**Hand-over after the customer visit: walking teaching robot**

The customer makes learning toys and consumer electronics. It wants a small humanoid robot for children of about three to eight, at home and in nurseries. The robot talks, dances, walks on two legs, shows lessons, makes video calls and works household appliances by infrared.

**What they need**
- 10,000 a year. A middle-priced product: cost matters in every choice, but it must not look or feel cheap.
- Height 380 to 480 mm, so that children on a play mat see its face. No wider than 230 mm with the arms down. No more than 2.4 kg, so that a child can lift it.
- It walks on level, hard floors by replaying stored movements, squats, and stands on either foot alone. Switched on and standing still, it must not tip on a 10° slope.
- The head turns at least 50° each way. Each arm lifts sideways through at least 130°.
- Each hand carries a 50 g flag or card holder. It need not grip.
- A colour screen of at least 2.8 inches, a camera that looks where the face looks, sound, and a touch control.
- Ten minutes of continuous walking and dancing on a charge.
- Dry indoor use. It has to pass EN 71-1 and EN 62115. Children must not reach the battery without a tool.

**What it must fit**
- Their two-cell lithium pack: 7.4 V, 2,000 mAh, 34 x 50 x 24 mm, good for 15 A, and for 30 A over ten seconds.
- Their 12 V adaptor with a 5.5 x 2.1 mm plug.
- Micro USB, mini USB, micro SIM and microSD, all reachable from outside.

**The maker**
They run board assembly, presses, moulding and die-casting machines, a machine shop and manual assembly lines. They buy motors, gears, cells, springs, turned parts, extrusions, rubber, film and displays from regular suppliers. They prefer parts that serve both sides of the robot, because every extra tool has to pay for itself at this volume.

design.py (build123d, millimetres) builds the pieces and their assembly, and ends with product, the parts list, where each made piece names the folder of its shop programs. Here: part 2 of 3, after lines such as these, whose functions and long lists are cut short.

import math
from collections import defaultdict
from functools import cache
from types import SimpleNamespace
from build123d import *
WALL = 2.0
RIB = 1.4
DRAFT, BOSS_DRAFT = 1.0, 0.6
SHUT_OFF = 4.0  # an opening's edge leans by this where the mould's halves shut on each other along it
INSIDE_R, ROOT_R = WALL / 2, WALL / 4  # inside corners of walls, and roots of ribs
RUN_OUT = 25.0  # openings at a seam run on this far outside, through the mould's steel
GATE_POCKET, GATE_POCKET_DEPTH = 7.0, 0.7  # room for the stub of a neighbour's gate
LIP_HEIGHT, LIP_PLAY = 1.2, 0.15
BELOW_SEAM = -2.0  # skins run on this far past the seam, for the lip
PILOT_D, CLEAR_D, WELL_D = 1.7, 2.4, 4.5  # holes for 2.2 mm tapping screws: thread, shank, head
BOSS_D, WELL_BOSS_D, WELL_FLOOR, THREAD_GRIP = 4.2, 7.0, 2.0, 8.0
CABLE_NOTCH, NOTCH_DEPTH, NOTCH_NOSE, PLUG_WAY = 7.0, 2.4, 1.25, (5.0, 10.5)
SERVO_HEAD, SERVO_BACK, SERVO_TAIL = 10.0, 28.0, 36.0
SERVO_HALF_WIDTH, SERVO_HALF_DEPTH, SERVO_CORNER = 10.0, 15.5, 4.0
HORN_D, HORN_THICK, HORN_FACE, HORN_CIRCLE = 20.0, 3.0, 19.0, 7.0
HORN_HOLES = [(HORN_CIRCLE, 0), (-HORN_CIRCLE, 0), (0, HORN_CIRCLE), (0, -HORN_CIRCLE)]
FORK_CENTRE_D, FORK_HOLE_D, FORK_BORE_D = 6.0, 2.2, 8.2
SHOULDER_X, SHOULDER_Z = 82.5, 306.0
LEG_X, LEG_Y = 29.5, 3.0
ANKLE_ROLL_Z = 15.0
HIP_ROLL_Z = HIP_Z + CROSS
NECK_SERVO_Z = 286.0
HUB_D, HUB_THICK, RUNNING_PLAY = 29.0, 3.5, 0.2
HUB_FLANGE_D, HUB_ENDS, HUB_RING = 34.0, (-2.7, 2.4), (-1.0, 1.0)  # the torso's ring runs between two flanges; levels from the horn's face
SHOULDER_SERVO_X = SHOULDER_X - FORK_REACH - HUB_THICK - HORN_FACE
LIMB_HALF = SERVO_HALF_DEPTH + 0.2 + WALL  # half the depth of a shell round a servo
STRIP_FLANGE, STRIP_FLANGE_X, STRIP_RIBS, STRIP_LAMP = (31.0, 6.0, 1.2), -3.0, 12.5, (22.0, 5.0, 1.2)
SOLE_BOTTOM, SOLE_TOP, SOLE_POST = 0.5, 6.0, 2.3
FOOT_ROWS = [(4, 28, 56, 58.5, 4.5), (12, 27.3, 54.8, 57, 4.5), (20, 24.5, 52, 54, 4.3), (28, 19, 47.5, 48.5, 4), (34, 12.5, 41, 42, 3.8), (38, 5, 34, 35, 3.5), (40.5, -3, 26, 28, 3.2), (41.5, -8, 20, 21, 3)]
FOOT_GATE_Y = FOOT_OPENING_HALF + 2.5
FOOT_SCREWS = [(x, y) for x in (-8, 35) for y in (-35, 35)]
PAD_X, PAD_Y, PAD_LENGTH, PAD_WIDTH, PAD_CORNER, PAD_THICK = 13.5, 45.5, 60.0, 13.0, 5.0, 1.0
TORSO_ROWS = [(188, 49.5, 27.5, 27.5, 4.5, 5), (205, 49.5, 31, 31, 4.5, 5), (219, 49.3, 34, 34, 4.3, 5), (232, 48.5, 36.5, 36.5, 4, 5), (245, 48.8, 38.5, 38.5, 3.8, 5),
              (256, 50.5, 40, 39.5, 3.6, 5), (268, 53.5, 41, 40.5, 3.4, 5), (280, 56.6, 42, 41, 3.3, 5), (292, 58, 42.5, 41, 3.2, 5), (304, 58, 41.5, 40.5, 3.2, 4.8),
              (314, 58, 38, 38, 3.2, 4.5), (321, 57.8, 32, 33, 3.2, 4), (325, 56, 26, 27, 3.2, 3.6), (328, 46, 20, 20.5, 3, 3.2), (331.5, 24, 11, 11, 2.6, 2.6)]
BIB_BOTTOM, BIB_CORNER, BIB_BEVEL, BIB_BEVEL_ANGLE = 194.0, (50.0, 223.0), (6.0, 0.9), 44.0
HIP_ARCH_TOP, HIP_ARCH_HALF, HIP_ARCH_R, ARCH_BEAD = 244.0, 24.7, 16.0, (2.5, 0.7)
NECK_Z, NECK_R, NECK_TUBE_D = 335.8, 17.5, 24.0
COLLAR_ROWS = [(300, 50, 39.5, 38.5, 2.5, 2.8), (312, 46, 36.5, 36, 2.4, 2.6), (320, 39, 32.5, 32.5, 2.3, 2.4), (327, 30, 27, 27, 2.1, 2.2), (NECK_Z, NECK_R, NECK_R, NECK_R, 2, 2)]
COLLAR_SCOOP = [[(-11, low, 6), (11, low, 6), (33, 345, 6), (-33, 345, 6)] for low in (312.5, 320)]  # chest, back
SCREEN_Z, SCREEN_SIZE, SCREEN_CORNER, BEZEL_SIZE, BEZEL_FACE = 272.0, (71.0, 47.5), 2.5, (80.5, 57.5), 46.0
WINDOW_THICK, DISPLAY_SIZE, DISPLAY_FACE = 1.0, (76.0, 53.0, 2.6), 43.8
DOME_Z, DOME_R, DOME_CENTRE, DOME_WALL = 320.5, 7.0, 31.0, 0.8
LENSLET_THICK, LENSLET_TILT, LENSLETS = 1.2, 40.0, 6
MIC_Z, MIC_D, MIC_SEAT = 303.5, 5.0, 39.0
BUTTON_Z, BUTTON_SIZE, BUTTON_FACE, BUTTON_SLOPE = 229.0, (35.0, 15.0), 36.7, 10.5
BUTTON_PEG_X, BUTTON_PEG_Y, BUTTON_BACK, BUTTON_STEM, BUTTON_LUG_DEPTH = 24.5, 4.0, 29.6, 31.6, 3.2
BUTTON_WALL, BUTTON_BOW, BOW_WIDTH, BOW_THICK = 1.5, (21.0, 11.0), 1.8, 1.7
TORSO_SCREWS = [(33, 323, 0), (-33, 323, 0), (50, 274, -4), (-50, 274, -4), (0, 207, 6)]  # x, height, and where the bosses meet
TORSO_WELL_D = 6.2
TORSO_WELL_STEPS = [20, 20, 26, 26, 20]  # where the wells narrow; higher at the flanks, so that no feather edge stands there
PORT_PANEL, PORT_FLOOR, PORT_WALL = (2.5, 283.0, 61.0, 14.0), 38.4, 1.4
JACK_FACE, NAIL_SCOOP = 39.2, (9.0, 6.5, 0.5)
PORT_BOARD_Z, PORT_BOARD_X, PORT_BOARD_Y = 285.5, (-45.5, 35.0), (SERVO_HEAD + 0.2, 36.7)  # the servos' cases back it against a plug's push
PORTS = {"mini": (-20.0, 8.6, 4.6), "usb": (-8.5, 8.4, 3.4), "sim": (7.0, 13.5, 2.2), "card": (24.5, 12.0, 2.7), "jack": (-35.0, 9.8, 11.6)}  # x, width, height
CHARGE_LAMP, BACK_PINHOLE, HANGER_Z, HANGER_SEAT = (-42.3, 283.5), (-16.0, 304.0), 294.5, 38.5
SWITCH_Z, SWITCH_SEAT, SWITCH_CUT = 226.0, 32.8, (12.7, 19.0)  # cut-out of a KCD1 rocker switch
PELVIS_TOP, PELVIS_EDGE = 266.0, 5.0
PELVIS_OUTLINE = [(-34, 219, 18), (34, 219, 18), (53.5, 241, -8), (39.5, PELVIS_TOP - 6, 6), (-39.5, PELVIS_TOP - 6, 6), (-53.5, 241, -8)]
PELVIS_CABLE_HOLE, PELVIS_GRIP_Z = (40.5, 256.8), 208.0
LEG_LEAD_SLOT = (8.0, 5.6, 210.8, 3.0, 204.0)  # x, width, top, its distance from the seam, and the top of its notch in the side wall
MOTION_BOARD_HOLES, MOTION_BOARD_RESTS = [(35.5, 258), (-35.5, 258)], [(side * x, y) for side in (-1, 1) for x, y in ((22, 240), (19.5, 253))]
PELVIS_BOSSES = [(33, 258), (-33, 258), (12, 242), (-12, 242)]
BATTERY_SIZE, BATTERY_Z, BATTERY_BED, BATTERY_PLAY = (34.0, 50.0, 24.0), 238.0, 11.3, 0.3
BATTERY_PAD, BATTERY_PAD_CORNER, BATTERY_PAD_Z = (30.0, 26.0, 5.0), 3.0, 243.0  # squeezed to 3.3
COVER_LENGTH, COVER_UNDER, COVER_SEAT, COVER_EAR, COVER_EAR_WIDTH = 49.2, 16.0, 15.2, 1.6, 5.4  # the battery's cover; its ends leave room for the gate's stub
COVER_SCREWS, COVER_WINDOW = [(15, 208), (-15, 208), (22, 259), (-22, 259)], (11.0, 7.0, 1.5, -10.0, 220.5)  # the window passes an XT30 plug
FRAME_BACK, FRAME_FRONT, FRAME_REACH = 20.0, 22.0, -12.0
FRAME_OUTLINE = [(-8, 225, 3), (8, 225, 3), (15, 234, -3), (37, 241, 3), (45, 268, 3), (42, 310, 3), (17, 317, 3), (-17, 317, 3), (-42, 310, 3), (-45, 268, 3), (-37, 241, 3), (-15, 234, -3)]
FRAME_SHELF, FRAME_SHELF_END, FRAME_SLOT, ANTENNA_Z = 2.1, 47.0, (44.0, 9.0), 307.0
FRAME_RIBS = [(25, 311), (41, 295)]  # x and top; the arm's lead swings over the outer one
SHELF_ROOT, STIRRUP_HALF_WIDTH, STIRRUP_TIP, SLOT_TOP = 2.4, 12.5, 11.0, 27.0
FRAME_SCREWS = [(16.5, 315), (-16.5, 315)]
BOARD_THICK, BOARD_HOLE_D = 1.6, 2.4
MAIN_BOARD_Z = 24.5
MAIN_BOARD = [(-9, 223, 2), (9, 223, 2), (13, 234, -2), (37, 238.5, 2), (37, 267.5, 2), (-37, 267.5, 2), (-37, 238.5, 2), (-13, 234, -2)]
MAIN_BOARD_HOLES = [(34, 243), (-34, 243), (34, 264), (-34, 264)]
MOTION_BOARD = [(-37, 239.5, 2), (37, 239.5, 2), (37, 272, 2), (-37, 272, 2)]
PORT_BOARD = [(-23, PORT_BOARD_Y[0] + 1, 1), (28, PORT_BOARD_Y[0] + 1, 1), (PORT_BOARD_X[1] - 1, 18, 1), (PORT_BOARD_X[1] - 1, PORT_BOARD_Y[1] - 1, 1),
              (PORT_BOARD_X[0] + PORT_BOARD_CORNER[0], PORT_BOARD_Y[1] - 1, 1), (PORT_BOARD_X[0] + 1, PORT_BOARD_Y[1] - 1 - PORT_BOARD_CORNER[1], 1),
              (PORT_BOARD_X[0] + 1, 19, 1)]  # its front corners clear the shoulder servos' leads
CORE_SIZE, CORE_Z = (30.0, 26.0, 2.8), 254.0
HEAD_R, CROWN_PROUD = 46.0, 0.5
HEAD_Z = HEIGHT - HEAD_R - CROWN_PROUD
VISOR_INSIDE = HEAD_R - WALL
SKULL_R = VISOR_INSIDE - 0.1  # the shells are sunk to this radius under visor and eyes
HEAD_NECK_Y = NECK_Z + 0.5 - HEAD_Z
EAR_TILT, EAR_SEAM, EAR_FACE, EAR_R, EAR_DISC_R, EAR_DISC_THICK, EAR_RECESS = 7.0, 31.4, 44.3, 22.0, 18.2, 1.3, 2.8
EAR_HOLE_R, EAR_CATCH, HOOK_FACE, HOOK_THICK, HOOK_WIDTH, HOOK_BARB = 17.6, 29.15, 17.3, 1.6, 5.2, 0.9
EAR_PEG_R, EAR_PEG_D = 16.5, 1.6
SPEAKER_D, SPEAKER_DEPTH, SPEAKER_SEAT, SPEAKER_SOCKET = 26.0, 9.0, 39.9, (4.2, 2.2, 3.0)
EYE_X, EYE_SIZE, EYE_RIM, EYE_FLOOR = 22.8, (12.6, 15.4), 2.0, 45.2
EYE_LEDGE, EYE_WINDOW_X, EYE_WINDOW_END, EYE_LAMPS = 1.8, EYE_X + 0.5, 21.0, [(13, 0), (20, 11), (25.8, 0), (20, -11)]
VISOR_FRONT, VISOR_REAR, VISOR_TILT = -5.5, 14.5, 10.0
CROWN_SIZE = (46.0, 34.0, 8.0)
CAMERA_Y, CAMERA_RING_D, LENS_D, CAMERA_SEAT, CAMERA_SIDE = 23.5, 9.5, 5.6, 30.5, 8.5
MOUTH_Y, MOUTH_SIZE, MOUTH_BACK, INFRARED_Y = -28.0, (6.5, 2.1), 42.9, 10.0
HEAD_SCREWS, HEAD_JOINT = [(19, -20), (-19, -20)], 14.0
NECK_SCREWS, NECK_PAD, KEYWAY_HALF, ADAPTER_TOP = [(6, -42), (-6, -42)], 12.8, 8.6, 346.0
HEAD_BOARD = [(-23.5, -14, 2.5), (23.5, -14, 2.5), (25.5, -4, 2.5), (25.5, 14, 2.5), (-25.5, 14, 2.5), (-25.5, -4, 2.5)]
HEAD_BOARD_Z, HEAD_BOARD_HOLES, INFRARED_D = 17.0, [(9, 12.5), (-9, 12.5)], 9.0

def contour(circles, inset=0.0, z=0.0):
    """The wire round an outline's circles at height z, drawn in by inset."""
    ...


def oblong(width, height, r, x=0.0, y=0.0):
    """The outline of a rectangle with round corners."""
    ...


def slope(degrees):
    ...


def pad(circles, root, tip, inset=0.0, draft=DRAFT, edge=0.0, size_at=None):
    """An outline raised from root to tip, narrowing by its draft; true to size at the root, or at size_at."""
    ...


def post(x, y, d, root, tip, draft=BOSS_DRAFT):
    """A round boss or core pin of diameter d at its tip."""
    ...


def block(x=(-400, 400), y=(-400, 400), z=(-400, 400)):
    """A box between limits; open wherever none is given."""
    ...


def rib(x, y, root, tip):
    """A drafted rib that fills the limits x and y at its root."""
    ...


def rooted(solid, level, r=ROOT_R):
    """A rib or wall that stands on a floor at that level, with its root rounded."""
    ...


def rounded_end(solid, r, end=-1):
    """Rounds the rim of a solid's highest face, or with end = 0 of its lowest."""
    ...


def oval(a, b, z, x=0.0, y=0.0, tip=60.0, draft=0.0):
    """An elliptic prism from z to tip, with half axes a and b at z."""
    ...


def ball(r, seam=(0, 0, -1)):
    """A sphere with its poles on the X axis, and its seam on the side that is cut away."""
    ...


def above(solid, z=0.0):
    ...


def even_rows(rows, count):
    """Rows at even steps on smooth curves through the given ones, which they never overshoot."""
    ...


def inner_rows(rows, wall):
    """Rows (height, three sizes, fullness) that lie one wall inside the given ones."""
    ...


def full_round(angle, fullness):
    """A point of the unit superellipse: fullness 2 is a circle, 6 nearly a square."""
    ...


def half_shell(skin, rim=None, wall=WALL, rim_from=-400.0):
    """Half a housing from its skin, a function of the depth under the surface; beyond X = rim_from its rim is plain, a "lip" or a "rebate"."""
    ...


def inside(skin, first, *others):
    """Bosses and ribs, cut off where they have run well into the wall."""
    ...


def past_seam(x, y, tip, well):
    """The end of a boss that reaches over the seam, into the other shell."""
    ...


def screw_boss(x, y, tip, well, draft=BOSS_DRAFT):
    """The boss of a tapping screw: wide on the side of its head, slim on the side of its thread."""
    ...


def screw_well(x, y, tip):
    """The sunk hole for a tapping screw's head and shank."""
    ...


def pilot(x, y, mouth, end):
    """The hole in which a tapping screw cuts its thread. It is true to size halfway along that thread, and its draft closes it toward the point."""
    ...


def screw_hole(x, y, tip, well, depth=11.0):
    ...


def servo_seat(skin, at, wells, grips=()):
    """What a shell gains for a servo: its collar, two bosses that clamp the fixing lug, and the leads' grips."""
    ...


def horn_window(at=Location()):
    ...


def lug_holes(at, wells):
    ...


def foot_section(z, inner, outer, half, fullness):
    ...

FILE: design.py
@cache
def sole_skin(depth):
    """The sole's side leans in toward the floor."""
    _, inner, outer, half, fullness = FOOT_ROWS[0]
    levels = ((SOLE_BOTTOM + depth, 1.6), (SOLE_TOP + depth, 0.2))
    return Solid.make_loft([foot_section(z, inner - step - depth, outer - step - depth, half - step - depth, fullness) for z, step in levels], ruled=True)


def sole_wells():
    return [screw_well(x, y, -SOLE_TOP).mirror(Plane.XY) for x, y in FOOT_SCREWS]


def sole_screw_holes(length=SOLE_POST + 1):
    """For the servo's tail screws; a slide forms them."""
    return [Plane((SERVO_TAIL, y, ANKLE_ROLL_Z), z_dir=(1, 0, 0)) * post(0, 0, CLEAR_D, -0.5, length, 0) for y in (-HORN_CIRCLE, HORN_CIRCLE)]


def sole_pocket():
    """In the rim, toward the other foot: keeps it clear of what is left of the cover's gate."""
    return rib((-50, -20), (FOOT_GATE_Y - GATE_POCKET / 2, FOOT_GATE_Y + GATE_POCKET / 2), SOLE_TOP + 1, SOLE_TOP - GATE_POCKET_DEPTH)


def make_sole():
    floor, servo_bottom = SOLE_BOTTOM + 1, ANKLE_ROLL_Z - SERVO_HALF_WIDTH
    with BuildPart() as sole:
        add(sole_skin(0))
        add(rounded_end(sole_skin(WALL), INSIDE_R, 0), mode=Mode.SUBTRACT)
        add([post(x, y, WELL_BOSS_D, floor, SOLE_TOP) for x, y in FOOT_SCREWS])
        add(rib((SERVO_TAIL - 0.1, SERVO_TAIL + 2.4), (-13, 13), floor, ANKLE_ROLL_Z + 9))  # takes the servo's tail screws
        add([rib((SERVO_TAIL + 2, SERVO_TAIL + 9), (y - 0.8, y + 0.8), floor, ANKLE_ROLL_Z + 7) for y in (-11.5, 0, 11.5)])
        add([rib((x - 0.8, x + 0.8), (-17, 17), floor, servo_bottom) for x in (-4, 12, 25)])  # the servo's bed
        add([rib((11, 27), (side * (SERVO_HALF_DEPTH + 0.15), side * (SERVO_HALF_DEPTH + 2.2)), floor, ANKLE_ROLL_Z + 3) for side in (-1, 1)])
        add([rib((x - 0.8, x + 0.8), (side * 26, side * 52), floor, SOLE_TOP - 1) for x in (3, 24) for side in (-1, 1)])
        bed, inner_floor = sole.faces().filter_by(Plane.XY).filter_by_position(Axis.Z, floor, SOLE_BOTTOM + WALL + 0.1).sort_by(SortBy.AREA)
        fillet([edge for wire in (bed.outer_wire(), *inner_floor.inner_wires()) for edge in wire.edges()], ROOT_R)
        add(block((SERVO_TAIL - 1, SERVO_TAIL), (-12, 12), (servo_bottom, 30)), mode=Mode.SUBTRACT)
        add(sole_screw_holes(), mode=Mode.SUBTRACT)
        add([pad(oblong(PAD_LENGTH, PAD_WIDTH, PAD_CORNER, PAD_X, y), 0, PAD_THICK, -0.3, 0) for y in (-PAD_Y, PAD_Y)], mode=Mode.SUBTRACT)
        add([*sole_wells(), sole_pocket()], mode=Mode.SUBTRACT)
    return sole.part


def make_sole_pad():
    with BuildPart() as rubber:
        with BuildSketch():
            RectangleRounded(PAD_LENGTH, PAD_WIDTH, PAD_CORNER)
        extrude(amount=PAD_THICK)
    return rubber.part


# ======== Torso

def torso_section(height, half_width, depth, fullness):
    """Half a cross-section, from just behind the seam; it leans in toward the chest by the draft."""
    spots = [full_round(k * math.pi / 24, fullness) for k in range(25)]
    points = [Vector(u * (half_width - 1.5 * slope(DRAFT) * v * depth), height, BELOW_SEAM + v * (depth - BELOW_SEAM)) for u, v in spots]
    return Wire([Edge.make_spline(points, parameters=list(range(25))), Edge.make_line(points[-1], points[0])])


def torso_loft(rows, count, depth, back):
    rows = inner_rows(even_rows(rows, count), depth)
    sections = [torso_section(row[0], row[1], row[2 + back], row[4 + back]) for row in rows]
    return Solid.make_loft(sections) & rib((-100, 100), (150, rows[-1][0] - 0.02), BELOW_SEAM + 0.3, 100)


@cache
def torso_skin(depth, back):
    """The trunk, scooped out round the collar that rises to the neck."""
    scoop = pad(COLLAR_SCOOP[back], 50, -5, -depth, 5, size_at=35)
    return (torso_loft(TORSO_ROWS, 30, depth, back) - scoop) + torso_loft(COLLAR_ROWS, 8, depth, back)


def chest_skin(depth):
    return torso_skin(depth, False)


def back_skin(depth):
    return torso_skin(depth, True)


def bezel(depth, top=None):
    return pad(oblong(*BEZEL_SIZE, 5, 0, SCREEN_Z), 24 - depth, top or BEZEL_FACE - depth, depth, 3, 0 if depth else 1.2, size_at=BEZEL_FACE)


def round_shoulder(side, r, start, end):
    """A disc about a shoulder's axis, between two levels of its hub; it leans by the draft."""
    horn, lean = SHOULDER_SERVO_X + HORN_FACE + RUNNING_PLAY / 2, slope(BOSS_DRAFT)
    plane = Plane((side * horn, SHOULDER_Z, 0), x_dir=(side * lean, 0, -1), z_dir=(side, 0, lean))
    return Solid.make_cylinder(r, end - start, plane.offset(start))


def shoulder_rings(skin):
    """Flat rings for the hubs' flanges; inside, each runs out into the wall."""
    r = HUB_FLANGE_D / 2 + 1.5
    backing = rib((-100, 100), (SHOULDER_Z - r - 0.6, SHOULDER_Z), r + 4, -1) & skin(1.3)
    return [above(part) for side in (-1, 1) for part in (round_shoulder(side, r, *HUB_RING), round_shoulder(side, 2 * r, *HUB_RING) & backing)]


def hip_arch(grow=0.0):
    """The arch's top rises a little toward the seam."""
    half, top, reach = HIP_ARCH_HALF - HIP_ARCH_R, HIP_ARCH_TOP - HIP_ARCH_R, BIB_CORNER[0] + RUN_OUT
    corners = [(-half, top - 70), (half, top - 70), (half, top + 2 * half * slope(SHUT_OFF)), (-half, top)]
    return pad([(x, y, HIP_ARCH_R) for x, y in corners], -reach, reach, -grow, draft=0).rotate(Axis.Y, 90)


def torso_openings():
    """Cut from the seam's side: the hips' arches, and the bearings of the neck and the shoulder hubs."""
    bore, flange = HUB_D / 2 + RUNNING_PLAY, HUB_FLANGE_D / 2 + 0.3
    hubs = [round_shoulder(side, bore, -2, 2).fuse(round_shoulder(side, flange, HUB_ENDS[0] - 0.5, HUB_RING[0]), round_shoulder(side, flange, HUB_RING[1], RUN_OUT)) for side in (-1, 1)]
    neck = Solid.make_cylinder(NECK_TUBE_D / 2 + 0.3, 10 + RUN_OUT, Plane((0, NECK_Z - 10, 0), z_dir=(0, 1, 0)))
    return [hip_arch(), *hubs, neck]


BIB_R = (BIB_CORNER[0] ** 2 + (BIB_CORNER[1] - BIB_BOTTOM) ** 2) / (2 * (BIB_CORNER[1] - BIB_BOTTOM))


def below_bib():
    """All that lies under the arc in which chest and back end."""
    return block(y=(150, BIB_CORNER[1] + 6), z=(-10, 60)) - post(0, BIB_BOTTOM + BIB_R, 2 * BIB_R, 70, -20, 0)


@cache
def bib_bevel(back):
    """What the bevel along that arc takes off the skin; it runs out toward the hips."""
    (width, depth), trunk, sections = BIB_BEVEL, torso_loft(TORSO_ROWS, 30, 0, back), []
    for k in range(-6, 7):
        way, sink = Vector(0, -1, 0).rotate(Axis.Z, k * BIB_BEVEL_ANGLE / 6), (depth + 0.3) * (1 - (k / 6) ** 6) - 0.3
        spots = [Vector(0, BIB_BOTTOM + BIB_R, 60) + way * r for r in (BIB_R, BIB_R - width)]
        edge, crease = (max((hit for hit, _ in trunk.find_intersection_points(Axis(spot, (0, 0, -1)))), key=lambda hit: hit.Z) for spot in spots)
        edge -= Vector(0, 0, sink)
        low, high = edge + (edge - crease) * 0.2, crease + (crease - edge) * 0.2 + Vector(0, 0, 0.1)
        sections.append(Wire.make_polygon([low, high, high + Vector(0, 0, 6), low + Vector(0, 0, 6)]))
    return Solid.make_loft(sections)


def arch_beads():
    """The raised lips round the chest's hip arches."""
    width, height = ARCH_BEAD
    return above(torso_loft(TORSO_ROWS, 30, -height, False) & hip_arch(width)) - torso_loft(TORSO_ROWS, 30, 1.0, False)


def chest_holes():
    """What the chest's outer mould half forms: the bevel, the screen's window, and the holes for dome and microphone."""
    width, height = SCREEN_SIZE
    return [bib_bevel(False), pad(oblong(width + 0.5, height + 0.5, SCREEN_CORNER, 0, SCREEN_Z), BEZEL_FACE + 1, BEZEL_FACE - WINDOW_THICK, draft=0),
            pad(oblong(width - 3, height - 3, 1, 0, SCREEN_Z), BEZEL_FACE, DISPLAY_FACE, draft=0),
            post(0, DOME_Z, 2 * DOME_R + 0.4, 50, FRAME_FRONT + 1), post(0, MIC_Z, 1.8, 50, MIC_SEAT)]


def pelvis_grip(half_width):
    """A rib across the lowest boss: chest and back hold the pelvis between them, and take the hips' torque off the frame."""
    return rib((-half_width, half_width), (PELVIS_GRIP_Z - 0.8, PELVIS_GRIP_Z + 0.8), 33, LIMB_HALF + 0.1)


def make_chest_shell():
    button_seat = BUTTON_BACK + BOW_THICK
    with BuildPart() as chest:
        add(half_shell(chest_skin, "lip"))
        add([arch_beads(), *shoulder_rings(chest_skin)])
        add([*torso_openings(), below_bib()], mode=Mode.SUBTRACT)
        add(bezel(0) - chest_skin(1.3))
        fillet(chest.edges(Select.NEW), INSIDE_R)
        add(rounded_end(bezel(1.8, DISPLAY_FACE), ROOT_R), mode=Mode.SUBTRACT)  # the display's edge leaves room for no more
        bosses = [screw_boss(x, y, tip, False) for x, y, tip in (*TORSO_SCREWS, *((x, y, FRAME_FRONT) for x, y in FRAME_SCREWS))]
        sockets = [post(0, DOME_Z, 2 * DOME_R + 3.2, 45, FRAME_FRONT + 1), post(0, MIC_Z, MIC_D + 2.4, 45, MIC_SEAT - 3)]
        seat = pad(oblong(4, 2 * BUTTON_PEG_Y + 4, 1, BUTTON_PEG_X, BUTTON_Z), 40, button_seat, size_at=button_seat)
        add(inside(chest_skin, *bosses, *sockets, seat, pelvis_grip(6.5)))
        add([post(BUTTON_PEG_X, BUTTON_Z + y, 1.8, button_seat + 0.5, BUTTON_BACK - 1, 0) for y in (-BUTTON_PEG_Y, BUTTON_PEG_Y)])
        add([past_seam(x, y, tip, False) for x, y, tip in TORSO_SCREWS if tip < 0])
        add([screw_hole(x, y, tip, False, 14) for x, y, tip in TORSO_SCREWS], mode=Mode.SUBTRACT)
        add([screw_hole(x, y, FRAME_FRONT, False, 9) for x, y in FRAME_SCREWS], mode=Mode.SUBTRACT)
        add(post(0, MIC_Z, MIC_D, MIC_SEAT - 4, MIC_SEAT, 0), mode=Mode.SUBTRACT)
        add([*chest_holes(), oval(BUTTON_SIZE[0] / 2 + 0.25, BUTTON_SIZE[1] / 2 + 0.25, 30, 0, BUTTON_Z)], mode=Mode.SUBTRACT)
    return chest.part


def back_recesses(walls=(0.0, 0.0)):
    """The sunk panels of the ports and the master switch."""
    x, y, width, height = PORT_PANEL
    outlines = oblong(width, height, 1.5, x, y), oblong(16, 22, 1, 0, SWITCH_Z)
    return [pad(outline, 46, floor - wall, -wall, 8, size_at=floor) for outline, floor, wall in zip(outlines, (PORT_FLOOR, SWITCH_SEAT), walls)]


def port_middle(port):
    return PORTS[port][0], PORT_BOARD_Z + 0.3 - PORTS[port][2] / 2


def back_ports():
    """The ports, the charge lamp's hole and the pinhole; the inner mould half forms them."""
    ports = [pad(oblong(width, height, 0.6, *port_middle(port)), 46, PORT_BOARD_Y[1] - 1, draft=0) for port, (_, width, height) in PORTS.items()]
    return [*ports, post(*CHARGE_LAMP, 2.6, 46, 32, 0), post(*BACK_PINHOLE, 1.4, 46, 35, 0)]


def back_holes():
    """What the back's outer mould half forms."""
    scoop = pad(oblong(*NAIL_SCOOP[:2], 3, *port_middle("sim")), PORT_FLOOR + 0.1, PORT_FLOOR - NAIL_SCOOP[2], draft=45)  # lets a nail push the SIM past its latch
    switch = block((-SWITCH_CUT[0] / 2, SWITCH_CUT[0] / 2), (SWITCH_Z - SWITCH_CUT[1] / 2, SWITCH_Z + SWITCH_CUT[1] / 2), (SWITCH_SEAT - WALL, 46))
    hanger = [post(0, HANGER_Z, 6.6, 46, HANGER_SEAT, 8), post(0, HANGER_Z, 3.92, 46, HANGER_SEAT - 5)]
    return [bib_bevel(True), *back_recesses(), scoop, switch, *hanger]


def back_rebate():
    """Room for the chest's lip; at the shoulders it is open, and the lip closes the rings."""
    rings = [round_shoulder(side, HUB_FLANGE_D / 2 + 0.6, -0.5, HUB_THICK) for side in (-1, 1)]
    return [room & block(z=(-1, LIP_HEIGHT + 2 * LIP_PLAY)) for room in (back_skin((WALL - LIP_PLAY) / 2), *rings)]


def make_back_shell():
    with BuildPart() as back:
        add(half_shell(back_skin))
        add(shoulder_rings(back_skin))
        add(back_rebate(), mode=Mode.SUBTRACT)
        add([*torso_openings(), below_bib()], mode=Mode.SUBTRACT)
        bosses = [post(0, HANGER_Z, 8.6, 45, HANGER_SEAT - 6.5), *(screw_boss(x, y, -tip, True) for x, y, tip in TORSO_SCREWS)]
        bosses += [post(x, y, TORSO_WELL_D + 2.6, 45, LIMB_HALF + 0.1) for x, y, _ in TORSO_SCREWS]
        guides = [rib((edge - 1.6 * side, edge + 2 * side), (PORT_BOARD_Z - 1.8, PORT_BOARD_Z + BOARD_THICK + 1.8), 42, PORT_BOARD_Y[0] + 8) for edge, side in zip(PORT_BOARD_X, (-1, 1))]
        add(inside(back_skin, *back_recesses((PORT_WALL, WALL)), *bosses, *guides, pelvis_grip(5.2)))
        add([past_seam(x, y, -tip, True) for x, y, tip in TORSO_SCREWS if tip > 0])
        add([*port_board_way(), *back_holes(), *back_ports()], mode=Mode.SUBTRACT)
        add([screw_well(x, y, -tip) + post(x, y, TORSO_WELL_D, 46, step) for (x, y, tip), step in zip(TORSO_SCREWS, TORSO_WELL_STEPS)], mode=Mode.SUBTRACT)
    return back.part


def port_board_way():
    """The grooves in the two guides."""
    (left, right), (front, rear), levels = PORT_BOARD_X, PORT_BOARD_Y, (PORT_BOARD_Z - 0.4, PORT_BOARD_Z + BOARD_THICK + 0.4)
    return [rib((left - 0.45, left + 4), levels, front + 4, rear - 1.6), rib((right - 4, right + 0.45), levels, front + 4, rear + 0.05)]


def make_screen_window():
    with BuildPart() as window:
        with BuildSketch():
            RectangleRounded(*SCREEN_SIZE, SCREEN_CORNER)
        extrude(amount=WINDOW_THICK)
    return window.part


def dome_skin(depth):
    tube = post(0, 0, 2 * (DOME_R - 0.1 - depth), -depth, DOME_CENTRE - FRAME_FRONT + DOME_R - depth)
    return tube.fillet(DOME_R - 0.4 - depth, tube.faces().sort_by(Axis.Z)[-1].edges())


def make_sensor_dome():
    """The body heat sensor's lens, in polyethylene with an infrared-clear pigment; its two ears lie between chest and frame.
    Seven flats inside make seven plano-convex lenslets of 12.5 focal length, and so seven zones over 80 degrees."""
    r = DOME_R - 0.4
    centre = Pos(0, 0, DOME_CENTRE - FRAME_FRONT + DOME_R - r)
    looks = [Rot(0, 0, 0), *(Rot(0, 0, k * 360 / LENSLETS) * Rot(0, LENSLET_TILT, 0) for k in range(LENSLETS))]
    with BuildPart() as dome:
        add(dome_skin(0))
        with BuildSketch():
            RectangleRounded(2 * DOME_R + 5, 7, 1.5)
        extrude(amount=1)
        add(dome_skin(DOME_WALL).cut(*(centre * look * block((-4, 4), (-4, 4), (r - LENSLET_THICK, r + 1)) for look in looks)), mode=Mode.SUBTRACT)
    return dome.part


def under_button_face(depth):
    """The cap's face slants with the belly."""
    return Pos(0, 0, BUTTON_FACE - BUTTON_BACK - depth) * Rot(BUTTON_SLOPE, 0, 0) * block(z=(-50, 0))


def button_cap(depth):
    a, b = (size / 2 - depth for size in BUTTON_SIZE)
    return oval(a, b, -depth, tip=12, draft=DRAFT) & under_button_face(depth)


def make_power_button():
    """A cap on a springy bow. Pressed at one end, it hinges on the lug at the other, so its stem still works the key."""
    (a, b), reach = BUTTON_BOW, BUTTON_SIZE[0] / 2 + 1
    with BuildPart() as button:
        add(button_cap(0))
        with BuildSketch():
            Ellipse(a, b)
            Ellipse(a - BOW_WIDTH, b - BOW_WIDTH, mode=Mode.SUBTRACT)
            split(bisect_by=Plane.YZ.offset(-1.5))
            Rectangle(3, 2 * b - BOW_WIDTH)
            with Locations((a - 1, 0)):
                Rectangle(BUTTON_PEG_X - a, 4, align=(Align.MIN, Align.CENTER))
            with Locations((BUTTON_PEG_X, 0)):
                SlotCenterToCenter(2 * BUTTON_PEG_Y, 4.8, rotation=90)
                with Locations((0, BUTTON_PEG_Y), (0, -BUTTON_PEG_Y)):
                    Circle(1, mode=Mode.SUBTRACT)
        extrude(amount=BOW_THICK)
        add(rib((-reach, reach), (-1.5, 1.5), 0, 8) & under_button_face(BUTTON_LUG_DEPTH))
        add(rounded_end(button_cap(BUTTON_WALL), BUTTON_WALL / 2), mode=Mode.SUBTRACT)
        add(post(0, 0, 2.6, BUTTON_FACE - BUTTON_BACK - 1, BUTTON_STEM - BUTTON_BACK))
    return button.part


def neck_servo_room():
    room = rib((-SERVO_HALF_WIDTH - 0.3, SERVO_HALF_WIDTH + 0.3), (NECK_SERVO_Z - SERVO_HALF_DEPTH - 0.4, NECK_SERVO_Z + SERVO_HALF_DEPTH + 0.4), FRAME_BACK - WALL, SERVO_TAIL)
    return room.fillet(INSIDE_R, room.edges().group_by(Axis.Z)[-1].filter_by(Axis.Y))


def stirrup():
    """Reaches over the neck servo's tail. Its open ends slope, from the height of the servo's case to that of its spine."""
    top = SERVO_TAIL + WALL
    ends = [(STIRRUP_HALF_WIDTH, SERVO_HALF_DEPTH, FRAME_FRONT), (STIRRUP_HALF_WIDTH - (top - FRAME_FRONT) * slope(DRAFT), STIRRUP_TIP, top)]
    solid = Solid.make_loft([Wire.make_polygon([(u * x, NECK_SERVO_Z + v * y, z) for u, v in ((-1, -1), (1, -1), (1, 1), (-1, 1))]) for x, y, z in ends], ruled=True)
    return solid.fillet(INSIDE_R + WALL, solid.edges().group_by(Axis.Z)[-1].filter_by(Axis.Y))


def frame_slot():
    """Frees the neck servo's sockets, and leads cables from the main board to the back."""
    outline, start = oblong(*FRAME_SLOT, 1.5, 0, NECK_SERVO_Z), FRAME_REACH - 1
    return pad(outline, start, FRAME_FRONT, draft=BOSS_DRAFT) + pad(outline, FRAME_FRONT, SLOT_TOP, (FRAME_FRONT - start) * slope(BOSS_DRAFT), SHUT_OFF)


def frame_holes():
    """The holes that the frame's front mould half forms."""
    return [*(pilot(x, y, MAIN_BOARD_Z + 1, FRAME_BACK - 2) for x, y in MAIN_BOARD_HOLES),
            *(post(0, NECK_SERVO_Z + side * HORN_CIRCLE, FORK_HOLE_D, SERVO_TAIL + 3, SERVO_TAIL, 0) for side in (-1, 1))]


def shelf_holes(length=4.0):
    """For the shoulder servos' tail screws; a slide forms them."""
    spots = [(side * (SHOULDER_SERVO_X + x), SHOULDER_Z - SERVO_TAIL, 0) for side in (-1, 1) for x in (-HORN_CIRCLE, HORN_CIRCLE)]
    return [Plane(spot, z_dir=(0, -1, 0)) * post(0, 0, CLEAR_D, -0.5, length, 0) for spot in spots]


SHELF_TOP = SHOULDER_Z - SERVO_TAIL + 0.1

def frame_shelf():
    """A shoulder servo's shelf, in one with the wall beside the neck servo; rounded in their corner, and where they meet the plate."""
    inner, under = SERVO_HALF_WIDTH + 0.3 - WALL * slope(BOSS_DRAFT), SHELF_TOP - SHELF_ROOT
    outer, end = inner + SHELF_ROOT, FRAME_SHELF_END + WALL
    shelf = (rib((inner, outer), (under, NECK_SERVO_Z + 13), FRAME_BACK, FRAME_REACH) + rib((inner, end), (under, SHELF_TOP), FRAME_BACK, FRAME_REACH)).solid()
    corner = lambda x, y: shelf.edges().sort_by_distance((x, y, 0))[:1]
    shelf = shelf.fillet(INSIDE_R, corner(outer, SHELF_TOP))
    shelf = shelf.fillet(INSIDE_R + WALL, corner(inner, under))
    return rooted(shelf, FRAME_BACK, INSIDE_R) - rib((FRAME_SHELF_END - 0.3, 60), (200, 400), FRAME_REACH - 1, FRAME_FRONT)


def make_torso_frame():
    """A plate in front of the servos, with a shelf for each shoulder servo's tail and a stirrup for the neck servo's."""
    with BuildPart() as frame:
        add(pad(FRAME_OUTLINE, FRAME_BACK, FRAME_FRONT))
        add(stirrup())
        fillet(frame.edges().filter_by(Axis.Y).filter_by_position(Axis.Z, FRAME_FRONT, FRAME_FRONT).sort_by_distance((0, NECK_SERVO_Z, FRAME_FRONT))[:2], INSIDE_R)
        add([frame_shelf(), frame_shelf().mirror(Plane.YZ)])
        add(neck_servo_room(), mode=Mode.SUBTRACT)
        for side in (-1, 1):
            add([rooted(rib((side * x - 0.8, side * x + 0.8), (SHELF_TOP - 1, top), FRAME_BACK, SERVO_HALF_WIDTH + 0.05), FRAME_BACK) for x, top in FRAME_RIBS])
            add(rooted(rib((side * 27, side * 29), (NECK_SERVO_Z - 6, NECK_SERVO_Z + 6), FRAME_FRONT, DISPLAY_FACE - DISPLAY_SIZE[2]), FRAME_FRONT))  # backs the display
        add([post(x, y, BOSS_D, FRAME_FRONT - 1, tip) for x, y in MAIN_BOARD_HOLES for tip in (MAIN_BOARD_Z, FRAME_BACK - 2)])
        add(rib((-7, 7), (BUTTON_Z - 0.8, BUTTON_Z + 0.8), FRAME_FRONT, MAIN_BOARD_Z))  # backs the power key
        with BuildSketch(Plane.XY.offset(FRAME_BACK)):
            with Locations(*PELVIS_BOSSES, *FRAME_SCREWS):
                Circle(CLEAR_D / 2)
            with Locations((0, DOME_Z)):
                Circle(2.5)
        extrude(amount=FRAME_FRONT - FRAME_BACK, mode=Mode.SUBTRACT)
        add([frame_slot(), *frame_holes(), *shelf_holes()], mode=Mode.SUBTRACT)
    return frame.part


HIP_SERVOS = [Pos(side * LEG_X, HIP_ROLL_Z) * Rot(0, 0, 90) for side in (-1, 1)]


@cache
def pelvis_skin(depth):
    return pad(PELVIS_OUTLINE, BELOW_SEAM - depth, LIMB_HALF - depth, depth, edge=PELVIS_EDGE - depth, size_at=0)


def cover_ears(grow, root, tip):
    """The battery cover's four ears: two reach down from it, and two sideways."""
    r, (width, length, _) = COVER_EAR_WIDTH / 2, BATTERY_SIZE
    roots = [(x, BATTERY_Z - length / 2 + 0.5) if y < BATTERY_Z else (math.copysign(width / 2 - 0.5, x), y) for x, y in COVER_SCREWS]
    return [pad([(*spot, r), (*start, r)], root, tip, -grow, 0) for spot, start in zip(COVER_SCREWS, roots)]


def pelvis_pilots(rear):
    """For the frame's screws in front; behind, for the motion board's and the battery cover's, with the seats of its ears."""
    holes = [pilot(x, y, FRAME_BACK + 1, FRAME_BACK - 7) for x, y in (MOTION_BOARD_HOLES if rear else PELVIS_BOSSES)]
    return holes + [*cover_ears(0.2, COVER_SEAT, FRAME_BACK + 1), *(pilot(x, y, COVER_SEAT + 1, COVER_SEAT - 7.2) for x, y in COVER_SCREWS)] * rear


def pelvis_windows():
    """In the rear half: the battery comes out by one, and the hip servos' plugs pass the other two."""
    (width, length, _), (x, y) = BATTERY_SIZE, PELVIS_CABLE_HOLE
    battery = pad(oblong(width + 2 * BATTERY_PLAY, length + 2 * BATTERY_PLAY, 0.6, 0, BATTERY_Z), 12, 30, draft=0)
    return [battery, *(pad(oblong(*PLUG_WAY, 1, side * x, y), 12, 30, draft=BOSS_DRAFT) for side in (-1, 1))]


def leg_lead_slots():
    """The legs' leads are laid into them from behind, with the pelvis closed; they pass under the battery."""
    x, width, top, end, notch_top = LEG_LEAD_SLOT
    slots = [pad(oblong(width, 20, 2, side * x, top - 10), 30, LIMB_HALF - WALL - 1, draft=BOSS_DRAFT, size_at=LIMB_HALF) for side in (-1, 1)]
    return [*slots, *(pad(oblong(width - 0.3, 14, 0.5, side * x, notch_top - 7), 30, end, draft=SHUT_OFF, size_at=end) for side in (-1, 1))]


def pelvis_half(rear):
    """Half the box round the hip servos and the battery. The front carries the frame, the rear the motion board."""
    (width, length, _), (boss_x, boss_y, _) = BATTERY_SIZE, TORSO_SCREWS[-1]
    root, flank, foot = LIMB_HALF - 1, width / 2 + BATTERY_PLAY + 0.1, BATTERY_Z - length / 2
    with BuildPart() as half:
        add(half_shell(pelvis_skin))
        for at in HIP_SERVOS:
            add(servo_seat(pelvis_skin, at, wells=rear))
        for side in (-1, 1):  # battery cradle
            add([rib((side * flank, side * (flank + RIB)), (HIP_ROLL_Z + low, HIP_ROLL_Z + high), root, 7) for low, high in ((12, 26), (38, 45))])
            if not rear:
                add(rib((side * 3.2, side * 4.8), (foot + 2, foot + length - 3), root, BATTERY_BED))
                add(inside(pelvis_skin, rib((side * 8, side * 9.6), (190, foot), root, 0.5)))
        add([post(x, y, BOSS_D + 0.2, root, tip) for x, y in (MOTION_BOARD_HOLES if rear else PELVIS_BOSSES) for tip in (FRAME_BACK, BATTERY_BED + 0.5)])
        if rear:
            add([post(x, y, 3, root, FRAME_BACK) for x, y in MOTION_BOARD_RESTS])
            add(inside(pelvis_skin, *(post(x, y, d, root, tip) for x, y in COVER_SCREWS for d, tip in ((COVER_EAR_WIDTH + 3, COVER_SEAT - 1.8), (BOSS_D, COVER_SEAT - 8.4)))))
            add([*pelvis_windows(), *leg_lead_slots()], mode=Mode.SUBTRACT)
        for at in HIP_SERVOS:
            add([horn_window(at), *lug_holes(at, wells=rear)], mode=Mode.SUBTRACT)
        add([post(boss_x, boss_y, WELL_BOSS_D + 0.8, 30, 0, 0), *pelvis_pilots(rear)], mode=Mode.SUBTRACT)
    return half.part


def make_pelvis_front():
    return pelvis_half(rear=False)


def make_pelvis_rear():
    return pelvis_half(rear=True)


def make_battery_cover():
    """The rear wall of the battery's box: it carries the foam, and stands between the pack and the motion board and switch."""
    with BuildPart() as cover:
        add(pad(oblong(BATTERY_SIZE[0], COVER_LENGTH, 1, 0, BATTERY_Z), COVER_UNDER, COVER_UNDER + WALL))
        add(cover_ears(0, COVER_SEAT, COVER_SEAT + COVER_EAR))
        add(pad(oblong(*COVER_WINDOW), COVER_SEAT - 1, FRAME_BACK, draft=0), mode=Mode.SUBTRACT)
        with BuildSketch(Plane.XY.offset(COVER_SEAT)):
            with Locations(*COVER_SCREWS):
                Circle(CLEAR_D / 2)
        extrude(amount=COVER_EAR, mode=Mode.SUBTRACT)
    return cover.part


def make_battery_pad():
    with BuildPart() as foam:
        with BuildSketch():
            RectangleRounded(*BATTERY_PAD[:2], BATTERY_PAD_CORNER)
        extrude(amount=BATTERY_PAD[2])
    return foam.part


def bare_board(outline, holes=()):
    with BuildPart() as board:
        with BuildSketch():
            add(Face(contour(outline)))
            if holes:
                with Locations(*holes):
                    Circle(BOARD_HOLE_D / 2, mode=Mode.SUBTRACT)
        extrude(amount=BOARD_THICK)
    return board.part


def make_main_board():
    return bare_board(MAIN_BOARD, MAIN_BOARD_HOLES)


def make_motion_board():
    return bare_board(MOTION_BOARD, MOTION_BOARD_HOLES)


def make_port_board():
    return bare_board(PORT_BOARD)


def make_head_board():
    return bare_board(HEAD_BOARD, HEAD_BOARD_HOLES)


# ======== Head

EYES = [Rot(0, 0, -EAR_TILT), Rot(0, 0, 180 + EAR_TILT)]
EAR_ON_EYE = Plane((0, 0, 0), x_dir=(0, 0, 1), z_dir=(1, 0, 0)).location
VISOR_AT, CAMERA_RING_AT = Rot(VISOR_TILT - 90, 0, 0), Rot(VISOR_TILT, 0, 0)


def between_ears(distance, draft=0.0):
    """The wedge between the two planes on which the ears sit."""
    half = lambda y, z: (distance - z * slope(draft)) / math.cos(math.radians(EAR_TILT)) + y * slope(EAR_TILT)
    ends = [Wire.make_polygon([(side * half(y, z), y, z) for side, y in ((-1, -70), (1, -70), (1, 70), (-1, 70))]) for z in (-70, 70)]
    return Solid.make_loft(ends, ruled=True)


def eye_prism(grow=0.0, draft=0.0):
    return oval(EYE_SIZE[0] + grow, EYE_SIZE[1] + grow, 22, EYE_X, tip=52, draft=draft)


@cache
def head_skin(depth, front):
    """The ball with its neck, flat under the ears, and sunk under the visor and the eyes."""
    neck = Solid.make_cone(NECK_R - 0.8 - depth / 2, NECK_R + 11 - depth / 2, 12.3, Plane((0, HEAD_NECK_Y + depth - 0.3, 0), x_dir=(0, 0, -1), z_dir=(0, 1, 0)))
    neck &= rib((-70, 70), (HEAD_NECK_Y + depth - 0.1, 0), -10, 70)
    with BuildPart() as skin:
        add(between_ears(EAR_SEAM - depth, BOSS_DRAFT) & block(z=(BELOW_SEAM - depth, 70)))
        sunk = [block(y=((VISOR_FRONT if front else VISOR_REAR) - 0.1 - depth, 70)), *(eye * eye_prism(0.05 + depth) for eye in EYES if front)]
        add(ball(HEAD_R - depth) + neck, mode=Mode.INTERSECT)
        for zone in sunk:
            add(zone - ball(SKULL_R - depth), mode=Mode.SUBTRACT)
    return skin.part


def face_skin(depth):
    return head_skin(depth, True)


def rear_head_skin(depth):
    return head_skin(depth, False)


def head_openings():
    """The holes for the ears' hooks and the neck adapter, half in each shell."""
    ears = [eye * EAR_ON_EYE * post(0, 0, 2 * EAR_HOLE_R, EAR_SEAM - 4, EAR_SEAM + RUN_OUT, 0) for eye in EYES]
    return [*ears, Solid.make_cylinder(NECK_TUBE_D / 2 + 0.1, RUN_OUT + 4, Plane((0, HEAD_NECK_Y - RUN_OUT, 0), z_dir=(0, 1, 0)))]


def face_holes():
    """Behind each eye the shell is open but for a ledge, so that the lamps reach the ring all round."""
    windows = [eye * oval(EYE_SIZE[0] - EYE_LEDGE, EYE_SIZE[1] - EYE_LEDGE, EYE_WINDOW_END, EYE_WINDOW_X, tip=52, draft=-SHUT_OFF) for eye in EYES]
    return [*windows, post(0, CAMERA_Y, LENS_D + 0.3, 50, CAMERA_SEAT)]


def make_face_shell():
    with BuildPart() as face:
        add(half_shell(face_skin, "lip"))
        add(inside(face_skin, *(screw_boss(x, y, HEAD_JOINT, False) for x, y in HEAD_SCREWS)))
        add(inside(face_skin, *(screw_boss(x, y, HEAD_BOARD_Z + BOARD_THICK, False) for x, y in HEAD_BOARD_HOLES)))
        add(inside(face_skin, pad(oblong(CAMERA_SIDE + 3, CAMERA_SIDE + 3, 1.5, 0, CAMERA_Y), 45, CAMERA_SEAT - 3, size_at=CAMERA_SEAT)))
        add(pad(oblong(CAMERA_SIDE + 0.3, CAMERA_SIDE + 0.3, 0.5, 0, CAMERA_Y), CAMERA_SEAT - 4, CAMERA_SEAT, draft=0), mode=Mode.SUBTRACT)
        add([screw_hole(x, y, HEAD_JOINT, False, 14) for x, y in HEAD_SCREWS], mode=Mode.SUBTRACT)
        add([screw_hole(x, y, HEAD_BOARD_Z + BOARD_THICK, False, 16) for x, y in HEAD_BOARD_HOLES], mode=Mode.SUBTRACT)
        add([post(0, INFRARED_Y, INFRARED_D, 50, 38, 0), oval(MOUTH_SIZE[0] + 0.2, MOUTH_SIZE[1] + 0.2, 28, 0, MOUTH_Y)], mode=Mode.SUBTRACT)
        add([*face_holes(), *head_openings()], mode=Mode.SUBTRACT)
    return face.part


def rear_head_wells():
    return [*(screw_well(x, y, -HEAD_JOINT) for x, y in HEAD_SCREWS), *(screw_well(x, y, NECK_PAD) for x, y in NECK_SCREWS)]


def neck_keyway():
    """Lets the adapter's two pads through, so that the closed head lifts off."""
    top = NECK_PAD + 0.3
    section = Wire.make_polygon([(side * (KEYWAY_HALF + (top - z) * slope(SHUT_OFF)), HEAD_NECK_Y - RUN_OUT, z) for side, z in ((-1, 0), (1, 0), (1, top), (-1, top))])
    return Solid.extrude(Face(section), (0, RUN_OUT + WALL + 0.5, 0))


def make_rear_head_shell():
    with BuildPart() as rear:
        add(half_shell(rear_head_skin, "rebate"))
        add([screw_boss(x, y, -HEAD_JOINT, True, DRAFT) & ball(HEAD_R - 1.3) for x, y in HEAD_SCREWS])
        add(inside(rear_head_skin, *(screw_boss(x, y, NECK_PAD, True) for x, y in NECK_SCREWS)))
        add([*rear_head_wells(), *head_openings(), neck_keyway()], mode=Mode.SUBTRACT)
    return rear.part


def under_visor():
    """In the head's frame: all that lies below the visor's edges."""
    return [block(y=(-70, VISOR_FRONT)), block(y=(-70, VISOR_REAR), z=(-70, 0)), *(eye * eye_prism(0.05) for eye in EYES)]


def crown_prism(grow=0.0):
    """In the visor's frame: the key lies on top of the head."""
    return pad(oblong(*CROWN_SIZE, 0, HEAD_R * math.sin(math.radians(VISOR_TILT))), 25, 55, -grow, size_at=38)


def camera_prism(d, draft=0.0):
    """In the camera ring's frame, which is square to the visor's pull; it looks round from the front."""
    rise = math.asin(CAMERA_Y / (HEAD_R - 1))
    tilted = rise + math.radians(VISOR_TILT)
    return oval(d / 2, d / 2 * math.cos(tilted) / math.cos(rise), 25, 0, (HEAD_R - 1) * math.sin(tilted), 75, draft)


def camera_bore():
    return CAMERA_RING_AT * camera_prism(CAMERA_RING_D + 0.15, -BOSS_DRAFT)


def make_visor():
    to_mould = VISOR_AT.inverse()
    with BuildPart() as visor:
        add(to_mould * (ball(HEAD_R, (0, -1, 0)) & between_ears(EAR_SEAM - 0.1)))
        add(to_mould * ball(VISOR_INSIDE, (0, -1, 0)), mode=Mode.SUBTRACT)
        for cut in (*under_visor(), camera_bore()):
            add(to_mould * cut, mode=Mode.SUBTRACT)
        add(crown_prism(0.3), mode=Mode.SUBTRACT)
    return visor.part


def patch(prism, inner, outer):
    """The part of a prism between two spheres."""
    return (prism & ball(outer)) - ball(inner)


def crown_pocket():
    """In the visor's frame: keeps the key clear of what is left of the two head shells' gates."""
    upright = VISOR_AT.inverse() * Rot(-90, 0, 0)
    return upright * post(0, 0, GATE_POCKET, VISOR_INSIDE - 2, VISOR_INSIDE + GATE_POCKET_DEPTH, 60)


def make_crown_key():
    with BuildPart() as key:
        add(patch(crown_prism(), VISOR_INSIDE, HEAD_R + CROWN_PROUD))
        add(crown_pocket(), mode=Mode.SUBTRACT)
    return key.part


def make_eye_ring():
    """An opal dish round the eye's dark centre; four lamps stand behind its rim."""
    with BuildPart() as ring:
        add(patch(eye_prism(draft=BOSS_DRAFT), VISOR_INSIDE, HEAD_R + 0.6))
        add(eye_prism(-EYE_RIM - 0.2, -BOSS_DRAFT) - ball(EYE_FLOOR), mode=Mode.SUBTRACT)
    return ring.part


def make_eye_centre():
    with BuildPart() as centre:
        add(patch(eye_prism(-EYE_RIM - 0.2, BOSS_DRAFT), EYE_FLOOR, HEAD_R + 0.5))
    return centre.part


def make_mouth_lens():
    a, b = MOUTH_SIZE
    with BuildPart() as lens:
        add(patch(oval(a + 1.6, b + 1.6, 25, 0, MOUTH_Y, 45), MOUTH_BACK, HEAD_R - WALL))
        add(patch(oval(a, b, 25, 0, MOUTH_Y, 45), MOUTH_BACK + 0.5, HEAD_R))
    return lens.part


def make_camera_ring():
    with BuildPart() as ring:
        add(patch(camera_prism(CAMERA_RING_D, BOSS_DRAFT), VISOR_INSIDE, HEAD_R + 0.3))
        add(camera_prism(LENS_D + 0.6, -BOSS_DRAFT), mode=Mode.SUBTRACT)
    return ring.part


def hook_taper():
    """A hook and its window widen from the catch toward the root."""
    ends = ((-1, -5), (1, -5), (1, 15), (-1, 15))
    return Solid.extrude(Face(Wire.make_polygon([(0, side * (HOOK_WIDTH / 2 + z * slope(SHUT_OFF)), EAR_CATCH + z) for side, z in ends])), (EAR_R, 0, 0))


def hook_windows():
    """The steel that forms the hooks' catching faces comes through the ear's floor."""
    inner, outer, floor = HOOK_FACE - 0.04, HOOK_FACE + HOOK_BARB, EAR_FACE - EAR_RECESS
    with BuildPart() as window:
        with BuildSketch(Plane.XZ):
            Polygon((inner, EAR_CATCH), (outer, EAR_CATCH), (outer + (floor - EAR_CATCH) * slope(SHUT_OFF), floor), (inner - (floor - EAR_CATCH) * slope(BOSS_DRAFT), floor), align=None)
        extrude(amount=HOOK_WIDTH, both=True)
        add(hook_taper(), mode=Mode.INTERSECT)
    return [window.part.rotate(Axis.Z, turn) for turn in (90, 270)]


def ear_hook():
    """A springy finger, with a barb that leads in at 30 degrees; a blade in the gap round the disc frees it."""
    back, tip = HOOK_FACE - HOOK_THICK, EAR_CATCH - 2.5
    with BuildPart() as hook:
        with BuildSketch(Plane.XZ):
            Polygon((back, SPEAKER_SEAT), (back + 0.3, tip), (HOOK_FACE - 0.3, tip), (HOOK_FACE + HOOK_BARB, EAR_CATCH - 0.5), (HOOK_FACE + HOOK_BARB, EAR_CATCH),
                    (HOOK_FACE, EAR_CATCH), (HOOK_FACE, SPEAKER_SEAT), align=None)
        extrude(amount=HOOK_WIDTH, both=True)
        add(hook_taper(), mode=Mode.INTERSECT)
    return hook.part


def eye_notch():
    return EAR_ON_EYE.inverse() * eye_prism(0.1)


def make_ear_cap():
    """Z runs out from the middle of the head, X to the front."""
    rim, seam, floor = math.sqrt(HEAD_R ** 2 - EAR_SEAM ** 2), EAR_SEAM + 0.05, EAR_FACE - EAR_RECESS
    socket = SPEAKER_D / 2 + 0.15
    with BuildPart() as ear:
        with BuildSketch(Plane.XZ):
            Polygon((rim - 2.4, seam), (rim, seam), (rim - 0.1, seam + 0.5), (EAR_R + 0.6, EAR_FACE - 0.5), (EAR_R - 0.6, EAR_FACE), (EAR_DISC_R + 1.4, EAR_FACE), (EAR_DISC_R + 1.3, floor),
                    (socket - 2, floor), (socket - 2, SPEAKER_SEAT), (socket, SPEAKER_SEAT), (socket + 0.08, SPEAKER_SEAT - 5), (socket + 1.3, SPEAKER_SEAT - 5),
                    (socket + 1.4, SPEAKER_SEAT), (EAR_R + 1.2, SPEAKER_SEAT), align=None)
        revolve(axis=Axis.Z)
        add([ear_hook().rotate(Axis.Z, turn) for turn in (90, 270)])  # each catches both shells, across their seam
        add([rib((socket + 0.6, EAR_HOLE_R + 0.02), (-0.7, 0.7), SPEAKER_SEAT, EAR_CATCH).rotate(Axis.Z, turn) for turn in (0, 65, 115, 180, 245, 295)])  # centre it in the head
        add([*hook_windows(), eye_notch()], mode=Mode.SUBTRACT)
        with BuildSketch(Plane.XY.offset(SPEAKER_SEAT)):
            with PolarLocations(EAR_PEG_R, 4, 45):
                Circle(EAR_PEG_D / 2)
        extrude(amount=floor - SPEAKER_SEAT, mode=Mode.SUBTRACT)
    return ear.part


def make_ear_disc():
    """Stands on pegs over the speaker; the sound leaves by the gap round it."""
    with BuildPart() as disc:
        add(pad([(0, 0, EAR_DISC_R)], 0, EAR_DISC_THICK, edge=0.5))
        for spot in PolarLocations(EAR_PEG_R, 4, 45).local_locations:
            add(spot * post(0, 0, EAR_PEG_D + 0.8, 0, EAR_DISC_THICK - EAR_RECESS, 0))
            add(spot * post(0, 0, EAR_PEG_D - 0.2, 0, SPEAKER_SEAT - EAR_FACE + EAR_DISC_THICK, 0))
    return disc.part


ADAPTER_HEIGHT = ADAPTER_TOP - NECK_SERVO_Z - HORN_FACE


def adapter_skin(depth):
    return pad([(0, 0, NECK_TUBE_D / 2)], ADAPTER_HEIGHT + depth, depth, depth * 0.9, BOSS_DRAFT)


def adapter_pilots(start=1.0):
    """Two holes from behind, for the head's screws."""
    return [Plane((-NECK_PAD, x, HEAD_Z + y - ADAPTER_TOP + ADAPTER_HEIGHT), z_dir=(1, 0, 0)) * pilot(0, 0, -start, 6.7) for x, y in NECK_SCREWS]


def adapter_slot():
    return rib((-20, -8), (-3, 3), ADAPTER_HEIGHT + 1, 12)


def make_neck_adapter():
    """A tube from the horn into the head, X to the front; the head's cables enter by its slot."""
    with BuildPart() as adapter:
        add(adapter_skin(0))
        add(adapter_skin(WALL), mode=Mode.SUBTRACT)
        for x, y in NECK_SCREWS:
            add(rib((-NECK_TUBE_D / 2, -4.5), (x - 2.7, x + 2.7), 1, ADAPTER_HEIGHT) & adapter_skin(0.9))
            add(rib((-NECK_PAD - 0.04, -9), (x - 2.25, x + 2.25), ADAPTER_HEIGHT, ADAPTER_HEIGHT - 7.6))
        with BuildSketch():
            Circle(FORK_CENTRE_D / 2)
            with Locations(*HORN_HOLES):
                Circle(FORK_HOLE_D / 2)
        extrude(amount=WALL, mode=Mode.SUBTRACT)
        add([adapter_slot(), *adapter_pilots()], mode=Mode.SUBTRACT)
    return adapter.part


# ======== Bought units and standard parts

def make_display():
    with BuildPart() as display:
        with BuildSketch():
            RectangleRounded(*DISPLAY_SIZE[:2], 3.2)
        extrude(amount=-DISPLAY_SIZE[2])
    return display.part


def make_battery():
    with BuildPart() as battery:
        Box(*BATTERY_SIZE)
        fillet(battery.edges().filter_by(Axis.Y), 3)
    return battery.part


def make_core_module():
    with BuildPart() as module:
        Box(*CORE_SIZE[:2], 1, align=(Align.CENTER, Align.CENTER, Align.MIN))
        Box(CORE_SIZE[0] - 2, CORE_SIZE[1] - 2, CORE_SIZE[2], align=(Align.CENTER, Align.CENTER, Align.MIN))
    return module.part


def make_camera():
    with BuildPart() as camera:
        with BuildSketch():
            RectangleRounded(CAMERA_SIDE, CAMERA_SIDE, 0.6)
        extrude(amount=-4.5)
        add(pad([(0, 0, LENS_D / 2)], 0, 7.5, draft=0, edge=1))
    return camera.part


def make_speaker():
    with BuildPart() as speaker:
        add(pad([(0, 0, SPEAKER_D / 2)], 0, -SPEAKER_DEPTH, draft=0, edge=1.5))
        add(Solid.make_cone(SPEAKER_D / 2 - 2.5, 4, 2, Plane((0, 0, 0), z_dir=(0, 0, -1))), mode=Mode.SUBTRACT)
        with Locations((0, 0, -SPEAKER_DEPTH)):  # two-pin socket
            Box(*SPEAKER_SOCKET, align=(Align.CENTER, Align.CENTER, Align.MIN), mode=Mode.SUBTRACT)
    return speaker.part


def make_thigh_lamp():
    with BuildPart() as lamp:
        Box(*STRIP_LAMP, align=(Align.CENTER, Align.CENTER, Align.MAX))
    return lamp.part


def make_heat_sensor():
    with BuildPart() as sensor:
        add(post(0, 0, 11.5, 0, 1.2, 0))
        add(pad([(0, 0, 4.1)], 1.2, 5.7, draft=0, edge=0.5))
    return sensor.part


def make_microphone():
    with BuildPart() as microphone:
        add(post(0, 0, MIC_D + 0.3, 0, -3, 0))  # its rubber boot grips in the socket
        Hole(0.8, 0.5)
    return microphone.part


def make_antenna():
    with BuildPart() as antenna:
        Box(36, 7, 0.3, align=(Align.CENTER, Align.CENTER, Align.MIN))
    return antenna.part


def make_touch_foil():
    with BuildPart() as foil:
        add(patch(block((-14, 14), (30, 50), (2, 14)), SKULL_R - WALL - 0.3, SKULL_R - WALL))
    return foil.part


def make_master_switch():
    """A KCD1 rocker switch, long side along X."""
    with BuildPart() as switch:
        add(block((-9.45, 9.45), (-6.3, 6.3), (-11, 0)))
        with BuildSketch(Plane.XZ):  # latches behind the panel
            Polygon((-9.4, -8), (9.4, -8), (9.95, -WALL - 0.4), (9.95, -WALL - 0.05), (-9.95, -WALL - 0.05), (-9.95, -WALL - 0.4), align=None)
        extrude(amount=3, both=True)
        add(block((-10.5, 10.5), (-7.5, 7.5), (0, 2)))
        add([block((x - 0.4, x + 0.4), (-2.4, 2.4), (-14, -11)) for x in (-3.5, 3.5)])
        with BuildSketch(Plane.XZ):
            Polygon((-8.3, 2), (8.3, 2), (8.3, 5.1), (0, 3.1), (-7.5, 2.2), align=None)
        extrude(amount=5, both=True)
    return switch.part


def make_screw(d, length, head_d, head_height, pointed=False):
    """A pan or button head screw with a cross recess."""
    tip = (0.2, 0.8 * d) if pointed else (0.38 * d, 0.12 * d)
    with BuildPart() as screw:
        with BuildSketch(Plane.XZ):
            Polygon((0, -length), (tip[0], -length), (d / 2, tip[1] - length), (d / 2, 0), (head_d / 2, 0), (head_d / 2, 0.45 * head_height), (0.3 * head_d, head_height), (0, head_height), align=None)
        revolve(axis=Axis.Z)
        with BuildSketch(Plane.XY.offset(head_height)):
            Rectangle(0.5 * head_d, 0.12 * head_d)
            Rectangle(0.12 * head_d, 0.5 * head_d)
        extrude(amount=-0.6 * head_height, mode=Mode.SUBTRACT)
    return screw.part


def make_insert():
    with BuildPart() as insert:
        add(post(0, 0, 4, 0, -4, 0))
        Hole(1.5)
    return insert.part


# ======== Where each copy goes, and in which order

PLACES, BODIES = defaultdict(list), defaultdict(list)
JOINTS, JOINS, DRIVES, CABLES = [], [], [], []
SIDES = {"right": -1, "left": 1}
UP, DOWN, AHEAD, BEHIND = Vector(0, 0, 1), Vector(0, 0, -1), Vector(0, -1, 0), Vector(0, 1, 0)
FLIP = Rot(180, 0, 0)


def frame(origin, x, z):
    return Plane(origin, x, z).location


CHEST, BACK = frame((0, 0, 0), (1, 0, 0), AHEAD), frame((0, 0, 0), (-1, 0, 0), BEHIND)
HEAD, REAR_HEAD = Pos(0, 0, HEAD_Z) * CHEST, Pos(0, 0, HEAD_Z) * BACK
MAIN_BOARD_AT, MOTION_BOARD_AT, HEAD_BOARD_AT = CHEST * Pos(0, 0, MAIN_BOARD_Z), BACK * Pos(0, 0, FRAME_BACK), HEAD * Pos(0, 0, HEAD_BOARD_Z)
PORT_BOARD_AT = frame((0, 0, PORT_BOARD_Z + BOARD_THICK), (-1, 0, 0), DOWN)


def fit(piece, body, at):
    """Gives a copy its place and its body, and returns its name."""
    PLACES[piece].append(at)
    BODIES[body].append(name := f"{piece}-{len(PLACES[piece])}")
    return name


def place_of(copy):
    piece, _, number = copy.rpartition("-")
    return PLACES[piece][int(number) - 1]


def put(copies, way=None, travel=30):
    """A step of the order: the copies come from way, or along the first one's own Z."""
    copies = [copies] if isinstance(copies, str) else list(copies)
    return {"put": copies, "from": list(place_of(copies[0]).z_axis.direction if way is None else way), "travel": travel}
